**Remote-controlled tracked mower for steep banks**

**Who needs it**
Road, rail and flood-bank contractors mow slopes on which nobody should ride or walk behind a machine. They need a tracked mower steered by radio from safe ground.

**Cutting**
- Width 800 mm
- Height adjustable by radio, from 20 mm or less to 180 mm or more
- At least 45 minutes in dense grass without refuelling or recharging

**Slopes and travel**
- Works across 45° banks and climbs them in short runs; climbs 30° without a time limit
- Stands still on 45° with the power off
- Runs 300 m across a 45° bank without faltering
- At least 3.5 km/h; travel drive rated 2,000 W in all
- 24 V electrical system, to suit customers' chargers

**Size**
- At most 1,250 mm long, 1,300 mm wide and 620 mm high, for small trailers and low branches
- At most 320 kg
- At least 150 mm of ground clearance between the tracks with the cutters raised

**Safety and control**
- 2.4 GHz radio, 200 m in open view
- Loss of signal, or a stop button on the machine, halts travel and shuts down the power source
- Guarding and blade stopping to ISO 5395

**Environment and service**
- Rain, mud, dust and flying stones
- Blades and drive belts, if any, can be changed without taking out a motor or engine

**Volume and cost**
- 400 a year
- Build cost below €7,000
- Tooling below €30,000 in all, so shapes may change after the first season

Processes and suppliers are open.

## Design

## What a 45° bank asks

I size the drive for 280 kg, or 2,747 N, with an assumed rolling drag of 0.1. The track's cord runs 100 mm from the sprocket's axis.

| Case | Needed at each sprocket | Available |
|---|---|---|
| 30°, continuous | 2,747 × (0.50 + 0.087) / 2 × 0.1 = 81 N m | 84 N m rated |
| 45°, short | 2,747 × (0.707 + 0.071) / 2 × 0.1 = 107 N m | 185 N m peak |
| 45°, parked | 97 N m without drag | 12 N m brake × 28 = 336 N m |

The tracks' outer edges stand 590 mm from the middle, and nothing on the machine is higher than 549 mm. On firm, even ground its mass centre therefore can't reach the height at which it tips sideways at 45°. Grip is less sure: 45° asks for a coefficient of 1.0, so the tread bars must bite. If trials show less, the tracks need steel spikes.

## Where the power comes from, and where it rides

Two rotors at 12 N m and 3,600 rpm take 9 kW. For 45 minutes that is 6.8 kWh.

| Choice | Taken | Alternative | Why it loses |
|---|---|---|---|
| Energy | petrol engine, 16 hp | battery | 170 kg of lead at 40 Wh/kg; in lithium about €2,700 at an assumed €400/kWh, over a third of the cost aim |
| Engine's place | on the moving deck | on the chassis | the deck travels 188 mm, which would pull the belt grooves out of line |
| Cutters | two rotors of 410 mm | one of 800 mm | tips at 151 m/s on a 1:1 belt instead of 77, and a deck over 800 mm long instead of 705 |
| Sprocket | raised, at z 316 | in the rear wheel's place, z 113 | the gearbox case reaches 58 mm below its shaft, leaving 55 mm of ground clearance |
| Lift | an actuator on each side | one, with a cross shaft | 3,690 N at the lowest cut against 3,000, and the shaft would cross the engine's space |

With the engine on the deck, travel power has to cross a moving gap. A 2,500 W generator, belted to the crankshaft, sends it through one cable to the rear box, which feeds two 1,000 W gearmotors. Two 12 V, 20 Ah batteries make up the peaks. Lead-acid serves the cost aim.

## An 800 mm swath without timing

The spindles stand at y ±195 and the blades sweep 205 mm, so the swaths overlap by 20 mm. A stagger of 150 mm puts the spindles 418 mm apart. The 410 mm circles miss each other by 8 mm, and one plain V-belt can drive both.

Each rotor carries two swinging blades. They are cranked down 9 mm, which keeps every bolt above the cut. A blade weighs about 0.20 kg with its centre 149 mm out, and pulls 0.20 × 0.149 × 377² ≈ 4.2 kN. Steel skirts and lips end 3 mm below the blades all round. Slit rubber curtains hang lower at front and rear.

## Lifting the deck level

Four bell cranks carry the deck as a parallelogram. A drag bar on each side joins two of them. The deck with its engine is estimated at 92 kg, or 903 N.

- Long arms level: the actuator's lever is 122 mm, so 903 / 2 × 235 / 122 = 870 N per actuator.
- Lowest cut: the arms' horizontal reach is 188 mm and the actuator's lever only 46 mm, so 903 / 2 × 188 / 46 = 1,845 N.

The 3,000 N actuators cover both and hold by their self-locking screws. The control board counts each one's Hall pulses and halts the side that leads. On a bank, two hangers 48 mm apart on each crank's pin hold the deck sideways.

## Tracks and wheels

Each side has four wheels on 6204 bearings and no suspension. A wheel may take 2,000 N. Its 20 mm axle is held at both ends, 118 mm apart: 2,000 × 85 × 33 / 118 = 47.5 N m, or 61 MPa. An end bolt tightened to 27 kN adds 86 MPa of tension, or 115 round its tapped hole. Even 61 + 115 = 176 MPa stays below the 305 at which normalised C45 yields. End wheels slide 50 mm inward to let the track on.

The chassis is two 4 mm side plates joined by two 50 mm square tubes, the rear box and a front angle. The tubes end on 8 mm doublers, which take the tracks' side load from beam and ribs.

## What 400 a year pays for

The tooling limit rules out pressed decks and moulded hoods. Sheet parts need only programs, and three foundry patterns, four cutting dies and the welding fixtures remain.

| Pieces | Material | Process | What it asks of the shape |
|---|---|---|---|
| Side plates, beams, hood, lid, box, deck | S235, 2 to 4 mm | laser, edge rounding, brake, welding | bend reliefs, locating tabs |
| Engine plate | S235, 6 mm | laser | one countersunk hole |
| Bell cranks | S355, 10 mm | laser, reaming | flat profile |
| Drag bars | S355 | sawn channel, reaming | constant section |
| Cross tubes, deck stiffeners | S235 | sawn tube | square ends |
| Wheels, sprockets | ductile iron | sand casting, turning | draft; machined bores |
| Axles, spindles, pivot pins | C45 | turning | axle head left from hexagon bar |
| Spindle housings | aluminium 6061-T6 | turning | a bearing seat from each end |
| Blades | 42CrMo4 | laser, brake, hardening | ground edges |
| Tank | stainless 304 | laser, brake, TIG | folded channels |
| Curtains | natural rubber | steel-rule die | flat strip |

Bought: engine, generator, gearmotors, actuators, tracks, belts, bearings, batteries, controllers, radio and switches.

## Fuel on a slope, leads on a moving deck

The tank's main body holds 102 × 50.5 × 697 mm = 3.6 litres, and a sump under its middle about 1.5. A baffle stands across the sump's mouth. Petrol crosses below it at each turn and refills the sump. On a 45° bank the main body keeps the sump topped up while it holds more than about 1.5 litres. Below that, the engine lives on what lies between the mouth's lower edge, 15 mm from the middle, and the outlet: (119 - 15) × 119 × 47 mm = 0.58 litres. At an assumed 5.6 l/h they last 6.2 minutes, or about 360 m at 3.5 km/h. A sump 95 mm high instead of 120 would keep only 0.35 litres there, for 220 m, and one 80 mm deep from back to front would stand in the way of the generator's cable. On such a bank another 0.4 litres lie below the outlet and can't be drawn.

Fuel hose, throttle cable, starter leads and generator cable cross to the deck in slack loops. The generator's outlet is turned 20° toward its gland, and the loop bends on 4 cable diameters. Foam gaskets seal the rear box's lid all round, and glands seal its cables. Steel on steel, the lid's top joint would let in rain and mud, so the box's lip is folded 1.5 mm lower to make room for foam. Sealant fills the lid's bend reliefs, and a foam offcut the 6 mm between top and side foam at each front corner; the model shows neither. The two fan grilles stay open, and a filter stands behind each. One aerial looks forward and one back, both outside the steel.

## Building and servicing

1. Weld the chassis, ream its pivots and coat it.
2. Fit tank, wheels, gearmotors, cranks and actuators.
3. Build up the deck on a bench with cutters, engine and generator.
4. Raise the deck under its hangers and bolt it from below.
5. Lever on the tracks, then fit the electrics and covers.

Both belts pass round the crankshaft's end through a 144 mm hatch in the deck. No support stands inside a belt loop, so the engine stays in place. Blades come off with one bolt each.

## Check against the brief

| Target | Verdict |
|---|---|
| Cut 800 mm wide | met |
| Cut height 20 to 180 mm | met: 13 to 202 |
| 45 minutes' mowing | to be tested; 5.1 litres give about 55, or 50 on a 45° bank |
| 45° across and short climbs | torque met; grip, cooling and the engine's oil supply to be tested. The engine's maker must first approve oil supply and carburettor for 45°, or another engine be chosen |
| 30° continuous | not shown: 81 of 84 N m is little margin on an assumed drag. Drag and mass must be measured; a 31:1 gearbox would give 93 N m at 3.6 km/h |
| Parking on 45° | brakes met; grip to be tested |
| 300 m across a bank | to be tested; the sump alone should last about 360, down to the tank's last litre |
| 3.5 km/h | met: 4.0 at rated speed |
| 2,000 W, 24 V | met |
| 1,250 × 1,300 × 620 mm | met: 1,130 × 1,180 × 549, with lamps, aerials and raised deck |
| 320 kg | to be weighed; budget 255, while a sum of the pieces comes nearer 279 |
| Clearance 150 mm | met over the middle 840 mm, with 173 under the curtains; missed beside the tracks, where the side plates reach down to 65. They hold the axles there, so would the buyer accept 840 of the 880 mm between the tracks? |
| Radio 200 m; stop on lost signal | to be tested |
| Stop button | circuit cuts travel and fuel; to be tested |
| ISO 5395 | skirt depth met; blade stopping missed without a brake; stone and blade-stopping tests open |
| Weather and stones | to be tested |
| Belts and blades with engine in place | met |
| 400 a year | processes suit it; capacity to be confirmed |
| €7,000 and €30,000 | not costed, and both sums are due before release; sheet work, stock sections and lead batteries serve them |

Trade-offs I accept, save where a change is named:

- The blades turn whenever the engine does. There is no clutch or blade brake, so stopping time is the first safety test. A spring brake on a cutter's pulley must close when the engine is shut down; its torque has to be worked out, and its room, so that the belt still comes off.
- Both cutters at full load take 24 N m, and the generator at full output another 2,500 / 377 = 6.6 N m. The engine is rated for 28, so in dense grass the mower must climb more slowly. This stays open: the travel control must ease off as the engine's speed sags, and the buyer must say what climbing speed will do there. Otherwise a stronger engine is needed.
- The tracks run outside the swath and flatten uncut grass, so passes must overlap.
- Two bolts under the engine plate's legs clamp only the 3 mm deck, close to the blades' circles. Thread-locker alone might let one work loose, so they, the hangers' bolts and the screws under the belt guard's two posts have wedge-locking washers.
- At the lowest cut the generator's cable is estimated to pass a cross tube by only 2 mm. Its outlet must point sideways through a slot in the generator's guard, and the loop be checked over the deck's whole travel.
- Sharp cut edges would gash hands and shed their coating. The blanks of covers and side plates have theirs rounded before bending; the model draws them sharp.

The model that follows has neither the blade brake nor the cable's new outlet yet. Next:

1. Blade brake and cable; no release without them.
2. The buyer's answer on clearance, before side plates are cut.

design.py (build123d, millimetres) builds the pieces and their assembly, and ends with product, the parts list, where each made piece names the folder of its shop programs. Its other words: bodies: what moves as one, the first standing still; joins: how the copies of a body hold; joints: a tree, each at 0 in the pose drawn; stops: copies that meet at the end of a range; loops: pins that close a linkage; couples: gears, screws, belts and cables; springs: their two ends; cables: drawn only; order: each copy with the way it comes from, and how far; show: about six seconds of the product at work; yearly: how many are made in a year; spec: the ratings, loads, sizes and flows of such a product; drives: what moves each axis. Part 1 of 5:

FILE: design.py
"""Tracked radio-controlled slope mower, 800 mm cut. x points forward, z up; the right side is -y."""
import collections
import functools
import math

from build123d import *


# ---------------------------------------------------------------- chassis
SIDES = (-1, 1)
PLATE = 4  # side plates, beams and brackets
COVER = 2  # hood, lid and guards
SIDE_Y = 432  # outer face of a side plate
INNER_Y = SIDE_Y - PLATE
GASKET_T, GASKET_GAP, GASKET_W = 2, 1.5, 26  # foam on the side plates seals hood and lid, and takes up the weldment's tolerance
COVER_Y = INNER_Y - GASKET_GAP
REAR_X, FRONT_X = -567, 532
BOX_Z, SLANT_Z, LID_Z = 240, 402, 480
SLANT_X, LID_X = -515, -415
RAIL_Z, RAIL_KINK_X, RAIL_W, RAIL_H, RAIL_GAP, RELIEF = 520, -275, 30, 30, 1, 6
HOOD_X, HOOD_Z, HOOD_SLOPE, NOSE_R = 163, 517, 15.3, 50
NOSE_Z = HOOD_Z - (FRONT_X - HOOD_X) * math.tan(math.radians(HOOD_SLOPE))
CHIN = [(514, BOX_Z), (514, 214), (486, 197, 10), (395, 197, 8), (405, 165, 30)]
HAUNCH = [(-470, 200, 80), (-525, BOX_Z, 30)]
WINDOW = [(62, 426, 13), (105, 338, 8), (88, 303, 3), (500, 303, 40), (500, 394, 14), (327, 426)]
TEAR_Z, TEAR_H, TEAR_TIP_R = 457, 29, 4
TEARS = [(26, 92, 235), (-181, -196, -346)]  # x of the round end, the knee and the apex
FAN_AT, FAN_PITCH, GRILLE_RADII, GRILLE_SLOT, GRILLE_WEB, GRILLE_EYE = (-486, 340), 71.5, (18, 33), 5.5, 10, 13
TAB, TAB_PLAY = 16, 0.2  # tabs that locate the inner pieces in the side plate
TAB_MARKS = [(-114, 291), (308, 291)]  # outlines of two more tabs, engraved
TAB_MARK_L = 20
FLANGE, SCREW_EDGE = 28, 13  # the covers' screws stand 13 from the edge, clear of the bend
HOOD_SCREWS_ALONG, HOOD_SCREWS_Z = (49, 172, 295), (358, 300)
LID_SIDE_SCREWS = [(-505, LID_Z - SCREW_EDGE), (REAR_X + SCREW_EDGE, 395), (REAR_X + SCREW_EDGE, 323)]
LID_TOP_SCREWS = [(-430, y) for y in (-315, -105, 105, 315)]
CLEAR = {3: 3.4, 4: 4.5, 5: 5.5, 6: 6.6, 8: 9, 10: 11, 12: 13.5}
PLAIN_T, LARGE_T, WIDE_T, HARD_T = 2, 2.5, 3, 4  # washers: ISO 7089, ISO 7093, DIN 440 and DIN 6340
WEDGE = {6: (6.5, 10.8, 1.8), 8: (8.7, 13.5, 2.5), 10: (10.7, 16.6, 2.5)}  # wedge-locking washers, each pair drawn as one: bore, across, height
BEAM_Y, BEAM_Z, BEAM_END_X, BEAM_END_R = 550, 135, 445, 31
WHEEL_SLOT_W, ROAD_SLOT_L, IDLER_SLOT_X = 33, 132, 308
AXLE_HOLE, SLIDE_IN, SLIDE_OUT = 20.4, 50, 12
RIB_T, RIB_FOOT, RIB_STEM, RIB_KNEE, RIB_H, SHORT_RIB_H = 5, 44, 5, 62, 157, 115
RIB_X, SHORT_RIB_X = (-419, -349, -185, -10, 272, 364), (-266, 172)
TUBE, TUBE_WALL, TUBE_AT = 50, 3, [(-432, 200), (-326, 200)]  # they pass what the deck passes, and the fuel cock hangs between them
DOUBLER_T, DOUBLER_LAND = 8, 6  # the tubes end on doublers, which carry the tracks' side load in a turn from beam and ribs to them
CROSS_TUBE_L = 2 * (INNER_Y - DOUBLER_T)
MEMBER_X, MEMBER_Z, MEMBER_LEG, MEMBER_TAB_X = 514, 262, 44, 494
SLOT_W, SLOT_PITCH, SLOTS, SLOT_MID, SLOT_FIRST, SLOT_OUTER_Y, SLOT_INNER_Y, SLOT_STEP = 6, 12.4, 8, 176, 18.5, 330, 158, 5
STAR_SLITS, STAR_W = [((13, 9), (92, 57)), ((9, 17), (70, 61)), ((9, 29), (52, 64))], 2.5
STAR_EYE = (12, 4)
LAMP_Y, LAMP_Z, LAMP_SCREWS, LAMP_SIZE, LAMP_BASE, LAMP_THREAD = 290, 327, 70, (110, 44, 17), 10, 8

# ---------------------------------------------------------------- running gear
TRACK_Y, TRACK_W, TRACK_LINKS, BAND, TREAD, CORD = 515, 150, 42, 10, 11, 8
GUIDE_GAP, GUIDE_H, GUIDE_FOOT, GUIDE_TOP, DRIVE_HOLE = 32, 28, (34, 20), (18, 10), (30, 20)
IDLER_X, IDLER_R, ROAD_X, ROAD_R = 431, 75, 127, 62
IDLER_Z, ROAD_Z = TREAD + BAND + IDLER_R, TREAD + BAND + ROAD_R
RIM_W, RIM_EDGE, RIM_DEPTH, WEB, HUB_D, HUB_W = 28, 2, 10, 16, 62, 48
BEARING_BORE, BEARING_D, BEARING_W, INNER_RING_D = 20, 47, 14, 28.6  # ISO 15 size 6204
SEAT_D, SHAFT_D = 46.99, 19.98  # 47 M7 for the outer rings; the inner rings slide on and are clamped by the end bolts
SPACER_L, SLEEVE_D, SLEEVE_BORE, SHOULDER_D = 8, 28, 20.25, 41
STACK = 2 * BEARING_W + SPACER_L
COLLAR_AT, COLLAR_W, COLLAR_PLAY = 2.5, 3, 0.6  # collars centre spacer and sleeves in the hub until the axle is in
SHIM_T, AXLE_HEAD, AXLE_HEAD_T = 1, 30, 4  # DIN 988 shims, picked to fill what weldment and coat leave beside the wheel
CLIP_T, CLIP_GROOVE_D, CLIP_GROOVE_W = 1.75, 49.5, 1.85  # DIN 472, 47 mm bore
AXLE_L, END_THREAD, END_DRILL, END_CHAMFER = BEAM_Y - INNER_Y - 1, 21, 27, 11
INNER_SLEEVE_L, OUTER_SLEEVE_L = TRACK_Y - STACK / 2 - SIDE_Y, BEAM_Y - PLATE - SHIM_T - TRACK_Y - STACK / 2
LUG_X, LUG_T, LUG_H, LUG_OUT, ROD_OUT, ROD_L = 339, 8, 28, 31, 17, 120
BLOCK_HALF, BLOCK_W, BLOCK_T, BLOCK_H = 12, 30, 10, 30
NUT_ROOM = IDLER_X - BLOCK_HALF - BLOCK_T - LUG_X - LUG_T / 2 - 10
SPROCKET_X, SPROCKET_Z, TEETH, ROOT_R, TIP_R, TOOTH_FOOT, TOOTH_TIP = -262, 316, 11, 92, 104, 23, 12
SPROCKET_W, SPROCKET_RIM_R, SPROCKET_WEB, SPROCKET_HUB_D, SPROCKET_HUB_W = 18, 77, 10, 46, 40
KIDNEY_R, KIDNEY_W, KIDNEY_ARC, DRAFT = 50, 29, 48, 2
OUTPUT_D, OUTPUT_KEY, OUTPUT_KEY_TO = 25, 8, 15.8  # DIN 6885, 8 x 7
GEARBOX_ANGLE, CLUSTER_AT, MOTOR_AT, STAGES = 51, 60, 125, (5, 5.6)
GEARBOX_BOLTS = [(-47, -34), (47, -34), (77, 18), (-77, 18)]  # three in tapped holes, the last with a nut
GEARBOX_FLANGE, GEARBOX_DEEP, GEARBOX_NOSE_D, GEARBOX_NOSE_L = 10, 56, 62, 47
MOTOR_SQUARE, MOTOR_CORNER, MOTOR_L, COWL_L, COWL_SCREW_R = 128, 21, 72, 43, 61
COWL_VENT, COWL_VENT_PITCH, COWL_VENT_RING = 6, 11, (14, 48)

# ---------------------------------------------------------------- lift
PIVOT_X, PIVOT_Z, CRANK_PITCH = 46, 219, 285
UPPER_ARM, UPPER_LEAN = 128, 16
LONG_ARM, LONG_RISE = 235, 5  # the actuators' stroke gives a cut of 13 to 202
UPPER_PIN = (-UPPER_ARM * math.sin(math.radians(UPPER_LEAN)), UPPER_ARM * math.cos(math.radians(UPPER_LEAN)))
LONG_PIN = (-LONG_ARM * math.cos(math.radians(LONG_RISE)), LONG_ARM * math.sin(math.radians(LONG_RISE)))
CRANK_T, CRANK_Y, CRANK_HUB_R, CRANK_TOP_R, CRANK_END_R = 10, 408, 20, 12, 19
BOSS_D, BOSS_T, PIVOT_D, PIVOT_BUSH_D, PIVOT_SEAT_D, PIVOT_HEAD_D, PIVOT_PLAY = 50, 8.5, 16, 18, 14, 22, 0.5
PIVOT_SEAT_L, PIVOT_THREAD, PIVOT_DRILL, PIVOT_MOUTH, SLIP = 7, 16, 19.5, 12.4, 0.03  # an M8 screw from inside draws the pin into its crank
COUNTERSINK = {8: 17.92, 10: 20}  # ISO 10642 M8, DIN 7991 M10
BUSH_L, BUSH_FLANGE_D = 12, 24  # ISO 3547, at the pivots and in the jockey's arm
RUN, PRESS, ON_M10, ANCHOR_SPACER_D = 0.05, 0.05, 10.5, 22  # running clearance, interference, a close hole for an M10 bolt
BAR_W, BAR_H, BAR_PIN_D, BAR_BUSH_D, BAR_PIN_DOWN, BAR_REAR, BAR_FRONT = 20, 30, 12, 14, 17, 22, 61
BAR_PIN_L, PIN_HEAD_D, PIN_HEAD_T, PIN_PLAY, PIN_GROOVE_D, PIN_GROOVE_W = BAR_W + 3.5, 16, 2, 0.6, 11.5, 1.1  # DIN 471, 12 mm shaft
BAR_Y = CRANK_Y + CRANK_T / 2
FORK_GAP, FORK_W, FORK_BACK, FORK_UP, FORK_TOP = 35, 46, 25, 68, 13
ACTUATOR_Y = BAR_Y + BAR_W / 2 - PLATE - FORK_GAP / 2
ACTUATOR_AT = (11, 391)
ROD_END = (PIVOT_X + CRANK_PITCH + UPPER_PIN[0] - FORK_BACK, PIVOT_Z + UPPER_PIN[1] + FORK_UP)
ACTUATOR_SPAN, ACTUATOR_SHORT, ACTUATOR_STROKE, WIPER_L = math.dist(ACTUATOR_AT, ROD_END), 190, 85, 3
ACTUATOR_TILT = math.degrees(math.atan2(ROD_END[1] - ACTUATOR_AT[1], ROD_END[0] - ACTUATOR_AT[0]))
EYE_SLEEVE_D, ANCHOR_X, ANCHOR_H, GUSSET_X, GUSSET_L = 14, -38, 36, -62, 52
ANCHOR_SPACER_L = INNER_Y - ACTUATOR_Y - FORK_GAP / 2
# Each long arm has a welded pin that runs in two hangers, 48 apart; they hold the deck sideways on a bank
HANGER_T, HANGER_FOOT, HANGER_TOP, HANGER_Y, HANGER_BOLT_X, HANGER_THREAD, HANGER_DRILL = 15, 54, 17, (393, 345), 18, 16, 21
HANGER_PIN_D, HANGER_BUSH_D, HANGER_BUSH_L, HANGER_FLANGE_D, HANGER_COLLAR_D, HANGER_SPIGOT_L, HANGER_PLAY = 20, 23, 16.5, 30, 28, 8, 0.3
HANGER_GROOVE_D, HANGER_GROOVE_W, HANGER_CLIP_T = 19, 1.3, 1.2  # DIN 471, 20 mm shaft
HANGER_FLANGE_T = (HANGER_BUSH_D - HANGER_PIN_D) / 2
HANGER_COLLAR_L = CRANK_Y - HANGER_Y[0] - HANGER_T / 2 - HANGER_FLANGE_T
HANGER_SHIM_Y = HANGER_Y[1] - HANGER_T / 2 - HANGER_FLANGE_T - HANGER_PLAY
HANGER_GROOVE_AT = CRANK_Y - HANGER_SHIM_Y + SHIM_T
HANGER_PIN_L = HANGER_GROOVE_AT + 5

# ---------------------------------------------------------------- deck and cutters
CUT_HEIGHT, CUT_R = 175, 205
DECK_Z, DECK_T, DECK_Y, DECK_REAR, DECK_FRONT, DECK_CORNER = 219, 3, 406, -225, 480, 110
SKIRT_H, MOUTH_Y = 44, 286  # skirts and lips end 3 below the blades all round, as ISO 5395 asks
LIP_H, HANGER_DROP = SKIRT_H + DECK_T, PIVOT_Z + LONG_PIN[1] - DECK_Z
STIFFENER, STIFFENER_L, STIFFENER_X = (30, 20, 2), 770, (-125, 308)
CURTAIN_T, CURTAIN_H, CURTAIN_FLAPS, CURTAIN_SLIT = 5, 66, 6, 6  # a flap hangs 26 below the lip, and the blades pass 35 behind it
CURTAIN_BOLTS_Y, CURTAIN_BOLT_DOWN, STRIP_W = (-240, -80, 80, 240), 18, 22
ENGINE_X, ENGINE_BOLTS, POST_H, POST_D, STOOL_T = 25, 72, 56, 25, 6
ENGINE_Z = DECK_Z + POST_H + STOOL_T
SPINDLES = [(90, -195), (240, 195)]
JOCKEY_D, JOCKEY_PIVOT, JOCKEY_ARM, JOCKEY_ANGLE, JOCKEY_SWING = 127, (205, 135), 80, 210.5, (-14, 22)  # the swing frees 32 of the belt, and takes up 57
ARM_Z, ARM_T, ARM_R, ARM_EYE, ARM_EYE_R, ARM_PLAY, JOCKEY_FOOT_D, JOCKEY_HUB_L = 226, 12, 15, 32, 9, 0.5, 30, 17
SPRING_WIRE, SPRING_D, SPRING_COILS, SPRING_FREE, SPRING_L, SPRING_HOLE = 3.2, 23, 38, 160, 240, 8.5  # 290 N, so 160 N in the belt's slack run
SPRING_Z, SPRING_LUG_W, SPRING_LUG_T, SPRING_LUG_GAP, SPRING_LUG_AT = ARM_Z + ARM_T / 2, 32, 5, 8, 2
GENERATOR_X, GENERATOR_EARS, GENERATOR_SWING = -206, 90, (-6, 12)  # the swing frees 19 of its belt, and takes up 37
GUARD_X, GUARD_L, GUARD_Y, GUARD_Z, GUARD_FOOT = -209, 156, 110, 420, 34
GUARD_BOLT_Y, GUARD_BOLTS_X = 128, (-190, -260)
BELT_GUARD_X, BELT_GUARD_Y, BELT_GUARD_H, BELT_GUARD_SIDE, BELT_GUARD_FOOT, ENGINE_ROOM, FOOT_ROOM = 328, 265, 70, 48, 30, 111, 18
GUARD_POSTS, FOOT_BOLTS = [(12, j * 245) for j in SIDES], [(346, j * 80) for j in SIDES]  # the belt guard's
FENCE_REAR, FENCE_Y, FENCE_H, FENCE_END, FENCE_FOOT, FENCE_FOOT_X, FENCE_TOE_X = -293, 148, 64, 290, 28, (-215, -15), (215, 265)
FENCE_BOLTS = [(x, j * y) for j in SIDES for x, y in ((-185, 165), (-60, 165), (240, 285))]
LOOM_CLIPS, CLIP_BORE = [(-118, j * 120) for j in SIDES], 16
ENGINE_FEET = [(ENGINE_X + i * ENGINE_BOLTS, j * ENGINE_BOLTS) for i in SIDES for j in SIDES]
POSTS = ENGINE_FEET[:2] + [(GUARD_BOLTS_X[0], j * GUARD_BOLT_Y) for j in SIDES]
LEGS, TONGUE_W, PULLEY_ROOM = [(30, 130), (262, -40)], 90, 82  # nothing stands inside a belt or overhangs a pulley, so both belts come off
HATCH_D, HATCH_COVER_R, HATCH_BOLT_R, HATCH_BOLT_ANGLE = 144, 91, 82, 30  # the belts go round the crankshaft's end through this hatch
BELT_A, BELT_B, GROOVE_ANGLE = (13, 8, 3.3), (17, 11, 4.2), 34  # ISO 4183: top width, height, pitch line below the top
GENERATOR_BELT_Z, CUTTER_BELT_Z, PULLEY_A_W, PULLEY_B_W, GROOVE_CLEAR = 241, 261, 18, 22, 4
GENERATOR_RECESS, GENERATOR_BOSS, SPINDLE_RECESS, SPINDLE_BOSS = (30, 4), (32, 6), (66, 8), (40, 4)  # across, deep
CUTTER_PITCH_D, DRIVE_PITCH_D, GENERATOR_PITCH_D = 125, 112, 90
CRANK_D, CRANK_KEY, CRANK_KEY_TO, CRANK_L, CRANK_SPACER_D, CRANK_SPACER_BORE = 25.4, 6.35, 15.6, 80, 40, 25.5  # SAE J609 crankshaft end: 1 x 3-5/32 inch, 1/4 inch key
UNF_D, UNF_PITCH, UNF_L = 11.11, 1.27, 31.75  # its bolt, 7/16-20 UNF x 1-1/4
GENERATOR_D, KEY, KEY_L, KEY_OVER = 19, 6, 14, 2.8  # DIN 6885-1, 6 x 6
LOW_KEY_H, KEY_DEPTH, LOW_KEY_TO = 4, 2.5, 11.7  # DIN 6885-3, 6 x 4, on the spindles
STACK_Z, SPINDLE_SPACER_L, SUPPORT_T, HOUSING_FLANGE_D, HOUSING_FLANGE_T, HOUSING_PCD, HOUSING_BELOW, HOUSING_WAIST, RING_RELIEF = 198, 30, 2, 100, 8, 82, 4, 29, 1.5
SPINDLE_STACK = 2 * BEARING_W + SPINDLE_SPACER_L
BLADE_T, BLADE_W, BLADE_PIVOT_R, BLADE_HOLE, BLADE_BEVEL, BLADE_PLAY = 5, 50, 115, 16, 30, 0.5
BLADE_DROP, BLADE_BENDS, BLADE_BEND_R, BEVEL_FROM = 9, (27, 56), 10, 60  # cranked, so that every bolt runs above the cut
SPIGOT_PLAY, BLADE_BOLT_HOLE = 0.2, 12.3
DISC_D, DISC_T, SPIGOT_D, CUP_D, CUP_BORE, CUP_FLOOR, CUP_RIM, BOSS_ON_RING = 280, 5, 76, 82, 66, 10, 20, 28.5
HUB_Z, SPINDLE_HEAD_D, SPINDLE_HEAD_T = 183, 28, 3
DISC_Z = CUT_HEIGHT + BLADE_DROP + BLADE_T + BLADE_PLAY
SPIGOT_L = DISC_Z + DISC_T - HUB_Z
UNDER_DECK, JOCKEY_Z, BELT_GUARD_Z = DECK_Z - DECK_T, CUTTER_BELT_Z - PULLEY_B_W / 2, DECK_Z + BELT_GUARD_H
JOCKEY_FOOT_L, JOCKEY_JOURNAL_L = ARM_Z - DECK_Z - (PIVOT_BUSH_D - PIVOT_D) / 2, (PIVOT_BUSH_D - PIVOT_D) / 2 + ARM_T + ARM_PLAY
CRANK_SEAT, GENERATOR_SEAT = ENGINE_Z - CRANK_L - 1, GENERATOR_BELT_Z - PULLEY_A_W / 2 + GENERATOR_RECESS[1]
CRANK_SPACER_L = GENERATOR_BELT_Z - PULLEY_A_W / 2 - CRANK_SEAT
SPINDLE_TOP = CUTTER_BELT_Z + PULLEY_B_W / 2 + SPINDLE_BOSS[1]
SPINDLE_L = SPINDLE_TOP - HUB_Z - 1
SPINDLE_KEYS = (7.5, SPINDLE_L - 9)
# The tail pipe rides with the deck. It blows out through the nose at a high cut and under it at a low one; between, a shield turns the gas down and out
EXHAUST_AT, PIPE_D, PIPE_WALL, PIPE_BEND_R, PIPE_RUN, PIPE_FALL = (278, -268, 370), 25, 1.5, 50, 165, 9
EXHAUST_Y, NOSE_OPENING, NOSE_OPENING_Z = -153, (90, 116), 314
SHIELD_T, SHIELD_W, SHIELD_GAP, SHIELD_OVER, SHIELD_BOLT_X, SHIELD_BOLT_Y = 1.5, 130, 3, 6, 480, 50

# ---------------------------------------------------------------- tank, rear box and controls
BOX_T, BOX_X, BOX_LIP = 3, -408, 38
TANK_T, TANK_Y, TANK_Z, TANK_H, TANK_DEEP, TANK_RIM = 1.5, 350, 458, 105, 52, 18
SUMP_W, SUMP_H, SUMP_DEEP, SUMP_MOUTH, BAFFLE_VENT = 280, 120, 47, (36, 30), 12
TANK_SCREWS = [(y, TANK_Z + 7) for y in (-335, -170, 170, 335)] + [(y, TANK_Z - TANK_H - 8) for y in (-335, 335)]
TANK_X = BOX_X + COVER
NECK_X, NECK_Y, NECK_D, NECK_BORE, NECK_H, NECK_THREAD = TANK_X + 25, 290, 42, 35, 32, 10
NECK_RELIEF, NECK_RELIEF_D = 3, 39.6
OUTLET_L, OUTLET_D, OUTLET_BORE, COCK_DOWN, COCK_OUT = 12, 18, 10, 18, 28  # M10 x 1 for the fuel cock
# Cable glands: entry thread and its length, hole, spanner size, height, top of the hexagon, neck, seal, thickest cable, the locknut's spanner size and thickness
Gland = collections.namedtuple("Gland", "d length hole flats high hexagon neck seal cable nut nut_t")
M12, M20, PG21 = Gland(12, 8, 12.3, 15, 21, 5, 12.6, 9.6, 6, 17, 5), Gland(20, 9, 20.4, 25, 27, 6.5, 21.2, 17.2, 13, 26, 6), Gland(28.3, 11, 28.5, 33, 32, 7.7, 28.2, 23.2, 18, 36, 7)
GLAND_Y, GLAND_Z, LOW_GLAND, GLAND_RING, GLAND_NUT_AT = 388, (440, 397, 345), (330, 270), 1, 2
GLAND_HOLES = [(j * GLAND_Y, GLAND_Z[0]) for j in SIDES] + [(-LOW_GLAND[0], LOW_GLAND[1]), (-GLAND_Y, GLAND_Z[2])]
POWER_GLAND_HOLES = [(j * GLAND_Y, GLAND_Z[1]) for j in SIDES] + [(GLAND_Y, GLAND_Z[2])]  # motors and generator
AERIAL_D, AERIAL_H, AERIAL_STUD, AERIAL_Y = 46, 14, 12, 180  # one looks back from the lid, one forward from the hood
FLOOR_Z, WALL_X = BOX_Z + BOX_T, BOX_X - BOX_T
BATTERY, BATTERY_X, TRAY_H, STRAP_W, STRAP_FOOT, BATTERY_PLAY = (77, 181, 167), -454, 15, 30, 26, 1.5  # 12 V 20 Ah block
PAD_T, PAD_SQUEEZED, LINER = 6, 4, (150, 10, 2)  # foam under the strap and on all four sides takes up the batteries' tolerance
STRAP_X, STRAP_STUD_Y, TERMINAL_X, TERMINAL_IN, SOCKET_ROOM = -440, BATTERY[1] + 17, -24, 14, 18
CONTROLLER_Y, CONTROLLER_Z, CONTROLLER_STUDS = 262, 365, 166
FLOOR_UNITS = {"fuse": (-528, -150, 90), "contactor": (-520, -255, 64), "solenoid": (-520, -348, 64), "regulator": (-515, 290, 116), "equaliser": (-452, 262, 76)}  # x, y, between the studs
BOARD_AT, BOARD, BOARD_T, BOARD_HOLE_IN, STANDOFF_L, RECEIVER_AT = (-531, 28), (60, 240), 1.6, 4, 18, (-531, 180)
BOARD_HOLES = [(i * (BOARD[0] / 2 - BOARD_HOLE_IN), j * (BOARD[1] / 2 - BOARD_HOLE_IN)) for i in SIDES for j in (-1, 0, 1)]
PLUGS = {"supply": (-21, -102), "switch": (-21, -64), "right fan": (-21, -24), "left fan": (-21, -12), "meter": (-21, 12), "stop": (-21, 26), "receiver": (-21, 104),
         "right actuator": (21, -84), "left actuator": (21, -66), "right lamp": (21, -24), "left lamp": (21, -12), "contactor": (21, 32), "starter": (21, 52), "engine": (21, 71),
         "right drive": (21, 88), "left drive": (21, 102)}
FILTER_T, LID_SEAL = 4, (2 * COVER_Y, 10, GASKET_T)  # the fans' filters, and the foam strip along the floor's edge
STOP_Y, STOP_UP, STOP_HOLE = 150, 42, 22.3  # IEC 60947-5-1 panel hole
PANEL_Z, SWITCH_Y, SOCKET_Y, METER_Y, PANEL_HOLE, METER_HOLE = 350, 70, -78, -30, 20.2, (46, 27)
THROTTLE_X, THROTTLE_Y, THROTTLE_Z, THROTTLE_LEAN = -58, 360, 459, 15
THROTTLE_PLATE, THROTTLE_SLOT, THROTTLE_SCREW_UP = (90, 71, 4), (72, 16), 17
THROTTLE_FOOT_Z = 417
LAMP_LEAD, ACTUATOR_LEAD, COAX, MOTOR_LEAD, GENERATOR_LEAD, CLIP_FOOT = 5, 8, 3, 16, 17, 3
GENERATOR_OUTLET, GENERATOR_OUTLET_Z, FLEX_BEND = 160, 378, 4  # its lead leaves the generator turned toward the gland, and bends on 4 diameters where the lift flexes it
LAMP_CLIPS, ACTUATOR_CLIP = [(-100, 502), (70, 502), (195, 441), (265, 441)], (-130, 472)  # inside the side plates
SAG_Y, SAG_Z = 394, 428  # an actuator's lead sags ahead of its clip, and pays out as the actuator tilts

UP = (Align.CENTER, Align.CENTER, Align.MIN)
DOWN = (Align.CENTER, Align.CENTER, Align.MAX)


def polar(r, angle, about=(0, 0)):
    return about[0] + r * math.cos(math.radians(angle)), about[1] + r * math.sin(math.radians(angle))


def outline(corners):
    """A sketch through corners (x, y) or (x, y, radius)."""
    with BuildSketch() as sketch:
        Polygon(*[c[:2] for c in corners], align=None)
        for x, y, r in (c for c in corners if len(c) == 3):
            fillet(sketch.vertices().sort_by_distance((x, y, 0))[0], r)
    return sketch.sketch


def folded_corners(line, t):
    """Corners of the section of a sheet t thick that lies to the left of a line of corners; the inside radius is t unless a corner gives its own."""
    ways = [Vector(b[0] - a[0], b[1] - a[1]).normalized() for a, b in zip(line, line[1:])]
    near, far = [], []
    for corner, before, after in zip(line, ways[:1] + ways, ways + ways[-1:]):
        mitre = (before + after) / (1 + before.dot(after))
        turn, r = before.cross(after).Z, corner[2] if len(corner) == 3 else t
        radii = [(), ()] if abs(turn) < 1e-9 else [(r + t,), (r,)] if turn > 0 else [(r,), (r + t,)]
        near.append((*corner[:2], *radii[0]))
        far.append((corner[0] - t * mitre.Y, corner[1] + t * mitre.X, *radii[1]))
    return near + far[::-1]


def folded(line, t):
    return outline(folded_corners(line, t))


def tangents(wheels):
    """The straight runs of a belt round wheels (x, y, r): anticlockwise round r > 0, clockwise round r < 0. Each run is (start, end, heading)."""
    runs = []
    for (x0, y0, r0), (x1, y1, r1) in zip(wheels, wheels[1:] + wheels[:1]):
        heading = math.degrees(math.atan2(y1 - y0, x1 - x0) - math.asin((r1 - r0) / math.hypot(x1 - x0, y1 - y0)))
        runs.append((polar(r0, heading - 90, (x0, y0)), polar(r1, heading - 90, (x1, y1)), heading))
    return runs


def loop(wheels):
    """The closed line of that belt."""
    runs = tangents(wheels)
    with BuildLine() as line:
        for (start, end, heading), following in zip(runs, runs[1:] + runs[:1]):
            Line(start, end)
            TangentArc(end, following[0], tangent=polar(1, heading))
    return line.wire()


def wrapped(wheels):
    """The area inside that belt."""
    with BuildSketch() as sketch:
        add(Face(loop(wheels)))
    return sketch.sketch


def turned(profile):
    """A solid of revolution about z through corners (radius, z) or (radius, z, fillet)."""
    with BuildPart() as part:
        revolve(Plane.XZ * outline(profile), Axis.Z)
    return part.part


def tube(outer, bore, length, edge=0.3):
    """A sleeve on z = 0, its four edges broken."""
    with BuildPart() as part:
        Cylinder(outer / 2, length, align=UP)
        Cylinder(bore / 2, length, align=UP, mode=Mode.SUBTRACT)
        if edge:
            chamfer(part.edges().filter_by(GeomType.CIRCLE), edge)
    return part.part


def keyway(width, to):
    """Section of a hub's keyway, toward +x."""
    return outline([(0, -width / 2), (to, -width / 2), (to, width / 2), (0, width / 2)])


def on_hood(along, below=0):
    """x and z of a place on the hood's slope."""
    return polar(below, -90 - HOOD_SLOPE, polar(along, -HOOD_SLOPE, (HOOD_X, HOOD_Z)))


HOOD_SCREWS = [on_hood(s, SCREW_EDGE) for s in HOOD_SCREWS_ALONG] + [(FRONT_X - SCREW_EDGE, z) for z in HOOD_SCREWS_Z]
FAN_SCREWS = [(FAN_AT[0] + i * FAN_PITCH / 2, FAN_AT[1] + j * FAN_PITCH / 2) for i in SIDES for j in SIDES]
PIVOTS = [(PIVOT_X, PIVOT_Z), (PIVOT_X + CRANK_PITCH, PIVOT_Z)]
SLANT_ANGLE = math.degrees(math.atan2(LID_Z - SLANT_Z, SLANT_X - REAR_X))
STOP_X, STOP_Z = polar(STOP_UP, SLANT_ANGLE, (REAR_X, SLANT_Z))
SLANT_PLANE = Plane((STOP_X, STOP_Y, STOP_Z), (0, 1, 0), (-math.sin(math.radians(SLANT_ANGLE)), 0, math.cos(math.radians(SLANT_ANGLE))))
HOOD_PLANE = Plane((HOOD_X, 0, HOOD_Z)).rotated((0, HOOD_SLOPE, 0))
WALL_STUDS = [(j * CONTROLLER_Y, CONTROLLER_Z + k * CONTROLLER_STUDS / 2) for j in SIDES for k in SIDES]
FLOOR_STUDS = [(x, y + j * span / 2) for x, y, span in FLOOR_UNITS.values() for j in SIDES] + [(STRAP_X, j * STRAP_STUD_Y) for j in SIDES]
HANGERS = [(s, x + LONG_PIN[0], z + LONG_PIN[1]) for s in SIDES for x, z in PIVOTS]
HANGER_BOLTS = [(x + i * HANGER_BOLT_X, s * y) for s, x, _ in HANGERS for y in HANGER_Y for i in SIDES]
JOCKEY_AT = polar(JOCKEY_ARM, JOCKEY_ANGLE, JOCKEY_PIVOT)
SPRING_EYE = polar(ARM_EYE, JOCKEY_ANGLE + 90, JOCKEY_AT)
SPRING_END = polar(SPRING_L, JOCKEY_ANGLE + 90, SPRING_EYE)
HATCH_BOLTS = [polar(HATCH_BOLT_R, turn + j * HATCH_BOLT_ANGLE, (ENGINE_X, 0)) for turn in (0, 180) for j in SIDES]


# ================================================================ chassis
def axle_holes():
    """Round holes for the road wheels' axles, and slots for the idlers'."""
    with BuildSketch() as holes:
        with Locations(*[(i * ROAD_X, ROAD_Z) for i in SIDES]):
            Circle(AXLE_HOLE / 2)
        with Locations(*[(i * (IDLER_X + (SLIDE_OUT - SLIDE_IN) / 2), IDLER_Z) for i in SIDES]):
            SlotCenterToCenter(SLIDE_IN + SLIDE_OUT, AXLE_HOLE)
    return holes.sketch


def tab_marks():
    with BuildSketch() as marks:
        with Locations(*TAB_MARKS):
            Rectangle(TAB_MARK_L, PLATE)
    return marks.sketch


@functools.cache
def make_side_plate_right():
    """Outer face on y = 0. The top edge is folded in and down to form the rail."""
    bend = 2 * PLATE
    climb = math.degrees(math.atan2(RAIL_Z - LID_Z, RAIL_KINK_X - LID_X))
    foot = polar(bend, climb - 90, (LID_X, LID_Z))
    kink = (RAIL_KINK_X + bend * math.tan(math.radians(climb / 2)), RAIL_Z - bend)
    with BuildPart() as plate:
        with BuildSketch(Plane.XZ):
            add(outline([(REAR_X, BOX_Z, 3), *HAUNCH[::-1], (-BEAM_END_X, BEAM_Z), (-BEAM_END_X, IDLER_Z), (BEAM_END_X, IDLER_Z), (BEAM_END_X, BEAM_Z + RIB_T), *CHIN[::-1],
                         (FRONT_X, BOX_Z, 6), (FRONT_X, NOSE_Z, NOSE_R), (HOOD_X, HOOD_Z), (HOOD_X, RAIL_Z - bend), kink, foot, (LID_X, LID_Z), (SLANT_X, LID_Z, 4), (REAR_X, SLANT_Z, 4)]))
            with Locations((0, IDLER_Z)):
                SlotCenterToCenter(2 * BEAM_END_X, 2 * BEAM_END_R)
            with Locations(polar(RELIEF / 2, climb, foot), (HOOD_X - RELIEF / 2, RAIL_Z - bend)):
                Circle(RELIEF / 2, mode=Mode.SUBTRACT)  # bend reliefs
            add(outline(WINDOW), mode=Mode.SUBTRACT)
            for end, knee, apex in TEARS:
                add(outline([(end, TEAR_Z), (apex, TEAR_Z, TEAR_TIP_R), (knee, TEAR_Z + TEAR_H), (end, TEAR_Z + TEAR_H)]), mode=Mode.SUBTRACT)
                with Locations((end, TEAR_Z + TEAR_H / 2)):
                    Circle(TEAR_H / 2, mode=Mode.SUBTRACT)
            for r in GRILLE_RADII:
                web = math.degrees(math.asin((GRILLE_WEB + GRILLE_SLOT) / 2 / r))
                for quarter in range(4):
                    SlotArc(Edge.make_three_point_arc(*[polar(r, 90 * quarter + a, FAN_AT) for a in (web, 45, 90 - web)]), GRILLE_SLOT, mode=Mode.SUBTRACT)
            add(axle_holes(), mode=Mode.SUBTRACT)
            for places, d in (([FAN_AT], GRILLE_EYE), (FAN_SCREWS, CLEAR[4]), (HOOD_SCREWS + LID_SIDE_SCREWS, CLEAR[8]), (PIVOTS, PIVOT_BUSH_D), ([ACTUATOR_AT], ON_M10),
                              ([(SPROCKET_X, SPROCKET_Z)], GEARBOX_NOSE_D + 0.4), ([(SPROCKET_X + x, SPROCKET_Z + z) for x, z in GEARBOX_BOLTS], CLEAR[10])):
                with Locations(*places):
                    Circle(d / 2, mode=Mode.SUBTRACT)
            with Locations((GUSSET_X, ACTUATOR_AT[1]), (MEMBER_TAB_X, MEMBER_Z - PLATE / 2), Location((ANCHOR_X + PLATE / 2, ACTUATOR_AT[1]), 90)):
                Rectangle(TAB + TAB_PLAY, PLATE + TAB_PLAY, mode=Mode.SUBTRACT)
        extrude(amount=-PLATE)
        rail = folded([(RAIL_W, bend - RAIL_H), (RAIL_W, bend), (0, bend), (0, 0)], PLATE)
        for angle, start, end in ((climb, RELIEF - math.dist(foot, kink), -RAIL_GAP / 2), (0, RAIL_GAP / 2, HOOD_X - RELIEF - kink[0])):
            way = Vector(math.cos(math.radians(angle)), 0, math.sin(math.radians(angle)))
            extrude(Plane(Vector(kink[0], 0, kink[1]) + way * start, (0, 1, 0), way) * rail, end - start)
        with BuildSketch(Plane.XZ.offset(-RAIL_W)):  # mitre of the two lips
            with Locations(Location(kink, climb / 2)):
                Rectangle(RAIL_GAP * math.cos(math.radians(climb / 2)), RAIL_H, align=(Align.CENTER, Align.MAX))
        extrude(amount=PLATE, mode=Mode.SUBTRACT)
        with BuildSketch(Plane.XZ):
            with Locations(*TAB_MARKS):
                Rectangle(TAB_MARK_L + 0.4, PLATE + 0.4)
                Rectangle(TAB_MARK_L - 0.4, PLATE - 0.4, mode=Mode.SUBTRACT)
        extrude(amount=-0.25, mode=Mode.SUBTRACT)
    return plate.part


def make_side_plate_left():
    with BuildPart() as plate:
        add(make_side_plate_right())
        mirror(about=Plane.XZ, mode=Mode.REPLACE)
    return plate.part


def make_track_beam():
    """The edge that is welded to the side plate lies on y = 0."""
    wide = BEAM_Y - SIDE_Y
    with BuildPart() as beam:
        extrude(Plane.YZ * folded([(0, BEAM_Z), (-wide, BEAM_Z), (-wide, IDLER_Z - BEAM_END_R)], PLATE), BEAM_END_X, both=True)
        with BuildSketch(Plane.XZ.offset(wide)):
            with Locations((-BEAM_END_X, IDLER_Z), (BEAM_END_X, IDLER_Z)):
                Circle(BEAM_END_R)
        extrude(amount=-PLATE)
        extrude(Plane.XZ.offset(wide) * axle_holes(), -PLATE, mode=Mode.SUBTRACT)
        with BuildSketch(Plane.XY.offset(BEAM_Z)):  # the wheels stand up through the top
            with Locations(*[(i * ROAD_X, SIDE_Y - TRACK_Y) for i in SIDES]):
                SlotOverall(ROAD_SLOT_L, WHEEL_SLOT_W)
            with Locations(*[(i * BEAM_END_X, SIDE_Y - TRACK_Y) for i in SIDES]):
                SlotOverall(2 * (BEAM_END_X - IDLER_SLOT_X), WHEEL_SLOT_W)
        extrude(amount=-PLATE, mode=Mode.SUBTRACT)
    return beam.part


def make_rib(height=RIB_H):
    """x stands out from the side plate; the stem is slim where the track passes."""
    with BuildPart() as rib:
        extrude(outline([(0, 0), (RIB_FOOT, 0), (RIB_FOOT, RIB_STEM), (RIB_STEM, RIB_KNEE, 20), (RIB_STEM, height, 4), (0, height)]), RIB_T)
    return rib.part


def make_short_rib():
    return make_rib(SHORT_RIB_H)


def make_tension_lug():
    """A fork for the tension rod; x stands out from the beam."""
    with BuildPart() as lug:
        with BuildSketch():
            add(outline([(0, -LUG_H / 2), (LUG_OUT, -LUG_H / 2, 5), (LUG_OUT, LUG_H / 2, 5), (0, LUG_H / 2)]))
            with Locations((LUG_OUT, 0)):
                SlotCenterToCenter(2 * (LUG_OUT - ROD_OUT), CLEAR[10], mode=Mode.SUBTRACT)
        extrude(amount=LUG_T / 2, both=True)
    return lug.part


def box_section(w, h, wall, length):
    """Hollow section along y, w along x and h along z."""
    with BuildPart() as section:
        with BuildSketch(Plane.XZ):
            RectangleRounded(w, h, 2 * wall)
            RectangleRounded(w - 2 * wall, h - 2 * wall, wall, mode=Mode.SUBTRACT)
        extrude(amount=length / 2, both=True)
    return section.part


def make_cross_tube():
    return box_section(TUBE, TUBE, TUBE_WALL, CROSS_TUBE_L)


def make_doubler():
    """In side view. Its seams lie behind the beam and the short rib; its slanted edge is flush with the side plate's."""
    (tube_x, tube_z), (haunch_x, haunch_z, _) = TUBE_AT[0], HAUNCH[0]
    rear, front, top = tube_x - TUBE / 2 - DOUBLER_LAND, SHORT_RIB_X[0] - RIB_T / 2, tube_z + TUBE / 2 + DOUBLER_LAND
    knee = BEAM_Z + (haunch_z - BEAM_Z) * (rear + BEAM_END_X) / (haunch_x + BEAM_END_X)
    with BuildPart() as doubler:
        with BuildSketch() as blank:
            Polygon((-BEAM_END_X, BEAM_Z), (front, BEAM_Z), (front, top), (rear, top), (rear, knee), align=None)
            fillet(blank.vertices(), DOUBLER_LAND)
        extrude(amount=DOUBLER_T)
    return doubler.part


def make_front_member():
    """A folded angle; the origin is its outside corner."""
    with BuildPart() as member:
        extrude(Plane.XZ * folded([(0, -MEMBER_LEG), (0, 0), (-MEMBER_LEG, 0)], PLATE), INNER_Y, both=True)
        with Locations((MEMBER_TAB_X - MEMBER_X, 0, 0)):
            Box(TAB, 2 * SIDE_Y, PLATE, align=DOWN)
        with Locations(*[(SHIELD_BOLT_X - MEMBER_X, EXHAUST_Y + j * SHIELD_BOLT_Y, 0) for j in SIDES]):
            Hole(CLEAR[6] / 2)
    return member.part


def make_exhaust_shield():
    """Lines the front member's inside corner, with air behind it. The origin is the member's outside corner."""
    edge, corner = -MEMBER_LEG - SHIELD_GAP, -PLATE - SHIELD_GAP
    with BuildPart() as shield:
        extrude(Plane.XZ * folded([(corner, -MEMBER_LEG - SHIELD_OVER), (corner, corner, 6), (edge, corner), (edge, SHIELD_OVER)], SHIELD_T), SHIELD_W / 2, both=True)
        with Locations(*[(SHIELD_BOLT_X - MEMBER_X, j * SHIELD_BOLT_Y, 0) for j in SIDES]):
            Hole(CLEAR[6] / 2)
    return shield.part


def make_pivot_boss():
    return tube(BOSS_D, PIVOT_BUSH_D, BOSS_T, 0.5)


def make_actuator_anchor():
    """Folded arm that carries the inner end of the actuator's rear bolt, which lies along y through the origin; the side plate's inner face is y = 0."""
    back, reach = ANCHOR_X - ACTUATOR_AT[0], ANCHOR_SPACER_L + FORK_GAP + PLATE
    with BuildPart() as anchor:
        extrude(folded([(0, reach), (back, reach), (back, 0)], PLATE), ANCHOR_H / 2, both=True)
        with BuildSketch(Plane.XZ.offset(-reach)):
            Circle(ANCHOR_H / 2)
        extrude(amount=PLATE)
        with Locations(Plane.XZ.offset(-reach)):
            Hole(ON_M10 / 2)
        with Locations((back + PLATE / 2, -PLATE / 2, 0)):
            Box(PLATE, PLATE, TAB)
    return anchor.part


def make_anchor_gusset():
    """Lies level behind the anchor; x runs back along the side plate."""
    tab, reach = ANCHOR_X - GUSSET_X, ANCHOR_SPACER_L + FORK_GAP - PLATE
    with BuildPart() as gusset:
        with BuildSketch():
            add(outline([(0, 0), (GUSSET_L, 0), (GUSSET_L, RIB_STEM), (RIB_STEM, reach), (0, reach)]))
            with Locations((tab, -PLATE / 2)):
                Rectangle(TAB, PLATE)
        extrude(amount=PLATE / 2, both=True)
    return gusset.part


def make_throttle_bracket():
    wide, high, t = THROTTLE_PLATE
    slot_z = THROTTLE_Z - THROTTLE_FOOT_Z
    with BuildPart() as bracket:
        extrude(Plane.YZ * folded([(0, high), (0, 0), (INNER_Y - THROTTLE_Y, 0)], t), wide / 2, both=True)
        fillet(bracket.edges().filter_by(Axis.Y).group_by(Axis.Z)[-1], 8)
        with BuildSketch(Plane.XZ):
            with Locations((0, slot_z)):
                RectangleRounded(*THROTTLE_SLOT, 2)
            with Locations((0, slot_z + THROTTLE_SCREW_UP + 1)):
                Circle(CLEAR[6] / 2)
        extrude(amount=-t, mode=Mode.SUBTRACT)
    return bracket.part


def make_rear_box():
    """Floor, front wall and top lip of the electrical box; it is the chassis's rear cross member too."""
    top = LID_Z - COVER - GASKET_GAP
    with BuildPart() as box:
        extrude(Plane.XZ * folded([(REAR_X + COVER + GASKET_GAP, BOX_Z), (BOX_X, BOX_Z), (BOX_X, top), (BOX_X - BOX_LIP, top)], BOX_T), INNER_Y, both=True)
        with BuildSketch(Plane.XY.offset(top)):
            with Locations(*LID_TOP_SCREWS):
                Circle(CLEAR[8] / 2)
            with Locations(*[(STRAP_X - SOCKET_ROOM / 2, j * STRAP_STUD_Y) for j in SIDES]):
                SlotCenterToCenter(SOCKET_ROOM, SOCKET_ROOM)  # for a socket on the battery strap's nuts
        extrude(amount=-BOX_T, mode=Mode.SUBTRACT)
        with BuildSketch(Plane.YZ.offset(BOX_X)):
            for places, d in (([LOW_GLAND], M12.hole), (GLAND_HOLES, M20.hole), (POWER_GLAND_HOLES, PG21.hole), (TANK_SCREWS, CLINCH[5][0]), (WALL_STUDS, 5)):
                with Locations(*places):
                    Circle(d / 2)
        extrude(amount=-BOX_T, mode=Mode.SUBTRACT)
        with BuildSketch(Plane.XY.offset(BOX_Z)):
            for places, d in ((FLOOR_STUDS, 5), ([(BOARD_AT[0] + x, BOARD_AT[1] + y) for x, y in BOARD_HOLES], STANDOFF_D)):
                with Locations(*places):
                    Circle(d / 2)
        extrude(amount=BOX_T, mode=Mode.SUBTRACT)
    return box.part


def side_flange(length):
    """A cover's flange on the +y side, from x = 0 along the top face z = 0, and the room that it and its two reliefs take from the cover."""
    with BuildPart() as flange:
        extrude(Plane.YZ * folded([(COVER_Y, -FLANGE), (COVER_Y, 0), (COVER_Y - 2 * COVER, 0)], COVER), length)
    with BuildPart() as room:
        with BuildSketch():
            with Locations((length / 2, COVER_Y - COVER)):
                Rectangle(length, 2 * COVER)
            with Locations((-COVER / 2, COVER_Y), (length + COVER / 2, COVER_Y)):
                SlotCenterToCenter(4 * COVER + 1, COVER, rotation=90)
        extrude(amount=-COVER)
    return flange.part, room.part


def make_lid():
    """Top, slant and back of the rear box; folded flanges take the screws through the side plates."""
    top_from, top_to, back_from, back_to = SLANT_X + 6, BOX_X - BOX_LIP - 4, FLOOR_Z + 8, SLANT_Z - 5
    with BuildPart() as lid:
        extrude(Plane.XZ * folded([(LID_X, LID_Z), (SLANT_X, LID_Z), (REAR_X, SLANT_Z), (REAR_X, BOX_Z)], COVER), COVER_Y, both=True)
        for plane, length in ((Plane((top_from, 0, LID_Z)), top_to - top_from), (Plane((REAR_X, 0, back_from), (0, 0, 1), (-1, 0, 0)), back_to - back_from)):
            flange, room = (plane * shape for shape in side_flange(length))
            add([room, room.mirror(Plane.XZ)], mode=Mode.SUBTRACT)
            add([flange, flange.mirror(Plane.XZ)])
        ears = [[(top_from, LID_Z - 2 * COVER), (top_from - 10, LID_Z - 16, 4), (top_from - 10, LID_Z - FLANGE, 4), (top_from, LID_Z - FLANGE)],
                [(REAR_X + 2 * COVER, back_to), (REAR_X + FLANGE, back_to), (REAR_X + FLANGE, back_to + 12, 4), (REAR_X + 14, back_to + 12, 4)]]
        for y in (COVER_Y, COVER - COVER_Y):
            for ear in ears:
                extrude(Plane.XZ.offset(-y) * outline(ear), COVER)
        with BuildSketch(Plane.XZ):
            with Locations(*LID_SIDE_SCREWS):
                Circle(CLEAR[8] / 2)
        extrude(amount=COVER_Y, both=True, mode=Mode.SUBTRACT)
        with BuildSketch(Plane.XY.offset(LID_Z)):
            with Locations(*LID_TOP_SCREWS):
                Circle(CLEAR[8] / 2)
        with BuildSketch(SLANT_PLANE):
            Circle(STOP_HOLE / 2)
        extrude(amount=-COVER, mode=Mode.SUBTRACT)
        with BuildSketch(Plane.YZ.offset(REAR_X)):  # main switch, charging socket, voltmeter and aerial
            with Locations((SWITCH_Y, PANEL_Z), (SOCKET_Y, PANEL_Z)):
                Circle(PANEL_HOLE / 2)
            with Locations((METER_Y, PANEL_Z)):
                Rectangle(*METER_HOLE)
            with Locations((AERIAL_Y, PANEL_Z)):
                Circle(AERIAL_STUD / 2 + 0.25)
        extrude(amount=COVER, mode=Mode.SUBTRACT)
    return lid.part

def make_hood():
    nose = NOSE_R * math.tan(math.radians(45 - HOOD_SLOPE / 2))
    slope = math.dist((HOOD_X, HOOD_Z), (FRONT_X, NOSE_Z)) - nose
    front_from, front_to = NOSE_Z - nose - 6, MEMBER_Z + 20
    with BuildPart() as hood:
        extrude(Plane.XZ * folded([(FRONT_X, BOX_Z), (FRONT_X, NOSE_Z, NOSE_R - COVER), (HOOD_X, HOOD_Z)], COVER), COVER_Y, both=True)
        for plane, length in ((HOOD_PLANE, slope - 6), (Plane((FRONT_X, 0, front_from), (0, 0, -1), (1, 0, 0)), front_from - front_to)):
            flange, room = (plane * shape for shape in side_flange(length))
            add([room, room.mirror(Plane.XZ)], mode=Mode.SUBTRACT)
            add([flange, flange.mirror(Plane.XZ)])
        with BuildSketch(HOOD_PLANE):
            for i in SIDES:
                for j in SIDES:
                    for k in range(SLOTS):  # four groups of cooling slots
                        inner = SLOT_INNER_Y + k * SLOT_STEP
                        with Locations((SLOT_MID + i * (SLOT_FIRST + k * SLOT_PITCH), j * (SLOT_OUTER_Y + inner) / 2)):
                            Rectangle(SLOT_W, SLOT_OUTER_Y - inner)
                    for start, end in STAR_SLITS:  # fine slits between them
                        SlotCenterPoint((SLOT_MID + i * (start[0] + end[0]) / 2, j * (start[1] + end[1]) / 2), (SLOT_MID + i * end[0], j * end[1]), STAR_W)
            with Locations((SLOT_MID, 0)):
                SlotOverall(*STAR_EYE)
        extrude(amount=-COVER, mode=Mode.SUBTRACT)
        with BuildSketch(Plane.XZ):
            with Locations(*HOOD_SCREWS):
                Circle(CLEAR[8] / 2)
        extrude(amount=COVER_Y, both=True, mode=Mode.SUBTRACT)
        with BuildSketch(Plane.YZ.offset(FRONT_X)):
            with Locations(*[(j * LAMP_Y, LAMP_Z) for j in SIDES]):
                Circle(6)
                with GridLocations(LAMP_SCREWS, 0, 2, 1):
                    Circle(CLEAR[5] / 2)
            with Locations((EXHAUST_Y, NOSE_OPENING_Z)):  # the exhaust's way out
                RectangleRounded(*NOSE_OPENING, 12)
            with Locations((AERIAL_Y, PANEL_Z)):
                Circle(AERIAL_STUD / 2 + 0.25)
        extrude(amount=-COVER, mode=Mode.SUBTRACT)
    return hood.part


LID_GASKET = folded_corners([(BOX_X - BOX_LIP - 1, LID_Z), (SLANT_X, LID_Z, 2), (REAR_X, SLANT_Z, 2), (REAR_X, FLOOR_Z + 1)], GASKET_W)
HOOD_GASKET = folded_corners([(FRONT_X, MEMBER_Z + 20), (FRONT_X, NOSE_Z, NOSE_R - GASKET_W), on_hood(10)], GASKET_W)


def gasket(corners, screws):
    """A band of foam inside a cover's outer line."""
    with BuildPart() as band:
        with BuildSketch():
            add(outline(corners))
            with Locations(*screws):
                Circle(CLEAR[8] / 2, mode=Mode.SUBTRACT)
        extrude(amount=GASKET_T)
    return band.part


def make_lid_gasket():
    return gasket(LID_GASKET, LID_SIDE_SCREWS)


def make_hood_gasket():
    return gasket(HOOD_GASKET, HOOD_SCREWS)


def make_top_gasket():
    """Stuck under the lid's front edge; it is squeezed on the rear box's lip."""
    return gasket([(LID_X - GASKET_W, -INNER_Y), (LID_X, -INNER_Y), (LID_X, INNER_Y), (LID_X - GASKET_W, INNER_Y)], LID_TOP_SCREWS)


def make_battery_tray():
    half = BATTERY[0] / 2 + BATTERY_PLAY + COVER
    with BuildPart() as tray:
        extrude(Plane.XZ * folded([(-half, TRAY_H), (-half, 0), (half, 0), (half, TRAY_H)], COVER), BATTERY[1] + COVER + STRAP_FOOT, both=True)
        with Locations(*[(STRAP_X - BATTERY_X, j * STRAP_STUD_Y, 0) for j in SIDES]):
            Hole(CLEAR[5] / 2)
    return tray.part


def make_battery_strap():
    half, high = BATTERY[1] + BATTERY_PLAY, BATTERY[2] + PAD_SQUEEZED
    with BuildPart() as strap:
        extrude(Plane.YZ * folded([(-half - STRAP_FOOT, 0), (-half, 0), (-half, high), (half, high), (half, 0), (half + STRAP_FOOT, 0)], COVER), STRAP_W / 2, both=True)
        with Locations((0, -STRAP_STUD_Y, 0), (0, STRAP_STUD_Y, 0)):
            Hole(CLEAR[5] / 2)
    return strap.part


def make_control_board():
    with BuildPart() as board:
        with BuildSketch():
            Rectangle(*BOARD)
            with Locations(*BOARD_HOLES):
                Circle(1.6, mode=Mode.SUBTRACT)
        extrude(amount=BOARD_T)
    return board.part


# ================================================================ fuel tank: the origin is the middle of its top edge on the back plate
def make_tank_back():
    with BuildPart() as back:
        with BuildSketch(Plane.YZ):
            with Locations((0, -TANK_H / 2)):
                RectangleRounded(2 * TANK_Y + 8, TANK_H + 2 * TANK_RIM, 4)
            with Locations((0, -TANK_H - SUMP_H / 2)):
                RectangleRounded(SUMP_W + 8, SUMP_H + 8, 4)
            with Locations(*[(y, z - TANK_Z) for y, z in TANK_SCREWS]):
                Circle(CLEAR[5] / 2, mode=Mode.SUBTRACT)
        extrude(amount=-COVER)
    return back.part


def make_tank_shell():
    with BuildPart() as shell:
        extrude(Plane.XZ * folded([(0, -TANK_H), (TANK_DEEP, -TANK_H), (TANK_DEEP, 0), (0, 0)], TANK_T), TANK_Y - TANK_T, both=True)
        with Locations((NECK_X - TANK_X, NECK_Y, 0)):
            Hole(NECK_BORE / 2, TANK_T)
        with BuildSketch(Plane.XY.offset(-TANK_H)):
            with Locations((SUMP_DEEP / 2, 0)):
                RectangleRounded(*SUMP_MOUTH, 4)
        extrude(amount=TANK_T, mode=Mode.SUBTRACT)
    return shell.part


def make_tank_baffle():
    """Stands across the sump's mouth; air passes its cut corner."""
    deep, top, low = TANK_DEEP - TANK_T, -TANK_T, TANK_T - TANK_H
    with BuildPart() as baffle:
        extrude(outline([(0, low), (deep, low, TANK_T), (deep, top - BAFFLE_VENT), (deep - BAFFLE_VENT, top), (0, top)]), TANK_T / 2, both=True)
    return baffle.part


def make_tank_sump():
    """Hangs from the tank's floor, z = 0."""
    half = SUMP_W / 2
    with BuildPart() as sump:
        extrude(Plane.YZ * folded([(-half, 0), (-half, -SUMP_H), (half, -SUMP_H), (half, 0)], TANK_T), SUMP_DEEP)
        with Locations((NECK_X - TANK_X, 0, -SUMP_H)):
            Hole(OUTLET_BORE / 2)
    return sump.part


def make_sump_front():
    half = SUMP_W / 2
    with BuildPart() as front:
        extrude(Plane.YZ * outline([(-half, 0), (-half, -SUMP_H, 2 * TANK_T), (half, -SUMP_H, 2 * TANK_T), (half, 0)]), TANK_T)
    return front.part


def make_tank_end():
    with BuildPart() as end:
        extrude(outline([(0, -TANK_H), (TANK_DEEP, -TANK_H, 2 * TANK_T), (TANK_DEEP, 0, 2 * TANK_T), (0, 0)]), TANK_T)
    return end.part


def make_filler_neck():
    """Its top is threaded M42 x 1.5 for the cap."""
    r, top = NECK_D / 2, NECK_H - NECK_THREAD
    return turned([(NECK_BORE / 2, 0), (r, 0), (r, top - NECK_RELIEF), (NECK_RELIEF_D / 2, top - NECK_RELIEF), (NECK_RELIEF_D / 2, top), (r, top),
                   (r, NECK_H - 1), (r - 1, NECK_H), (NECK_BORE / 2, NECK_H)])


def make_tank_outlet():
    """A boss, tapped M10 x 1 for the fuel cock."""
    return tube(OUTLET_D, OUTLET_BORE, OUTLET_L, 0)


# ================================================================ running gear
def bearing_seat(shoulder, mouth):
    """Corners of a bore for two bearings that stand on z = 0: from the mouth, past the circlip's groove, down to the shoulder's far end."""
    r, groove = SEAT_D / 2, CLIP_GROOVE_D / 2
    return [(r + 0.8, STACK + mouth), (r, STACK + mouth - 0.8), (r, STACK + CLIP_GROOVE_W), (groove, STACK + CLIP_GROOVE_W), (groove, STACK), (r, STACK), (r, 0), (SHOULDER_D / 2, 0), (SHOULDER_D / 2, -shoulder)]


def wheel_face(radius):
    """One cast face of a wheel, from hub to tread, with its draft."""
    return [(HUB_D / 2 - 1, HUB_W / 2), (HUB_D / 2, WEB / 2, 4), (radius - RIM_DEPTH - 4, WEB / 2, 4), (radius - RIM_DEPTH, RIM_W / 2, 4), (radius - RIM_EDGE, RIM_W / 2), (radius, RIM_W / 2 - RIM_EDGE)]


def make_idler(radius=IDLER_R):
    """Its middle plane is z = 0; the bearings go in from +z."""
    face, end = wheel_face(radius), (HUB_W - STACK) / 2
    return turned([(r, -z, *rest) for r, z, *rest in face] + face[::-1] + [(r, z - STACK / 2) for r, z in bearing_seat(end, end)])


def make_road_wheel():
    return make_idler(ROAD_R)


def headed_shaft(length, head, head_t):
    """20 mm shaft that stands on its head at z = 0, and is tapped M10 at the top. head: that one's section."""
    with BuildPart() as shaft:
        Cylinder(SHAFT_D / 2, length, align=UP)
        chamfer(shaft.edges().sort_by(Axis.Z)[-1], 0.8)
        with Locations((0, 0, length)):
            CounterSinkHole(5, END_CHAMFER / 2, END_THREAD, 90)
            Hole(4.25, END_DRILL - 1.5)
        extrude(head, -head_t)
    return shaft.part


def make_axle():
    with BuildSketch() as head:
        RegularPolygon(AXLE_HEAD / 2, 6, major_radius=False)
    return headed_shaft(AXLE_L, head.sketch, AXLE_HEAD_T)


def collared(length, seat):
    """A sleeve whose end z = 0 lies on a bearing, with a collar for a bore of the size seat."""
    with BuildPart() as sleeve:
        add(tube(SLEEVE_D, SLEEVE_BORE, length))
        add(Pos(0, 0, COLLAR_AT) * tube(seat - COLLAR_PLAY, SLEEVE_BORE, COLLAR_W, 0))
    return sleeve.part


def make_inner_sleeve():
    return collared(INNER_SLEEVE_L, BEARING_D)


def make_outer_sleeve():
    return collared(OUTER_SLEEVE_L, SHOULDER_D)


def make_bearing_spacer():
    return collared(SPACER_L, BEARING_D)
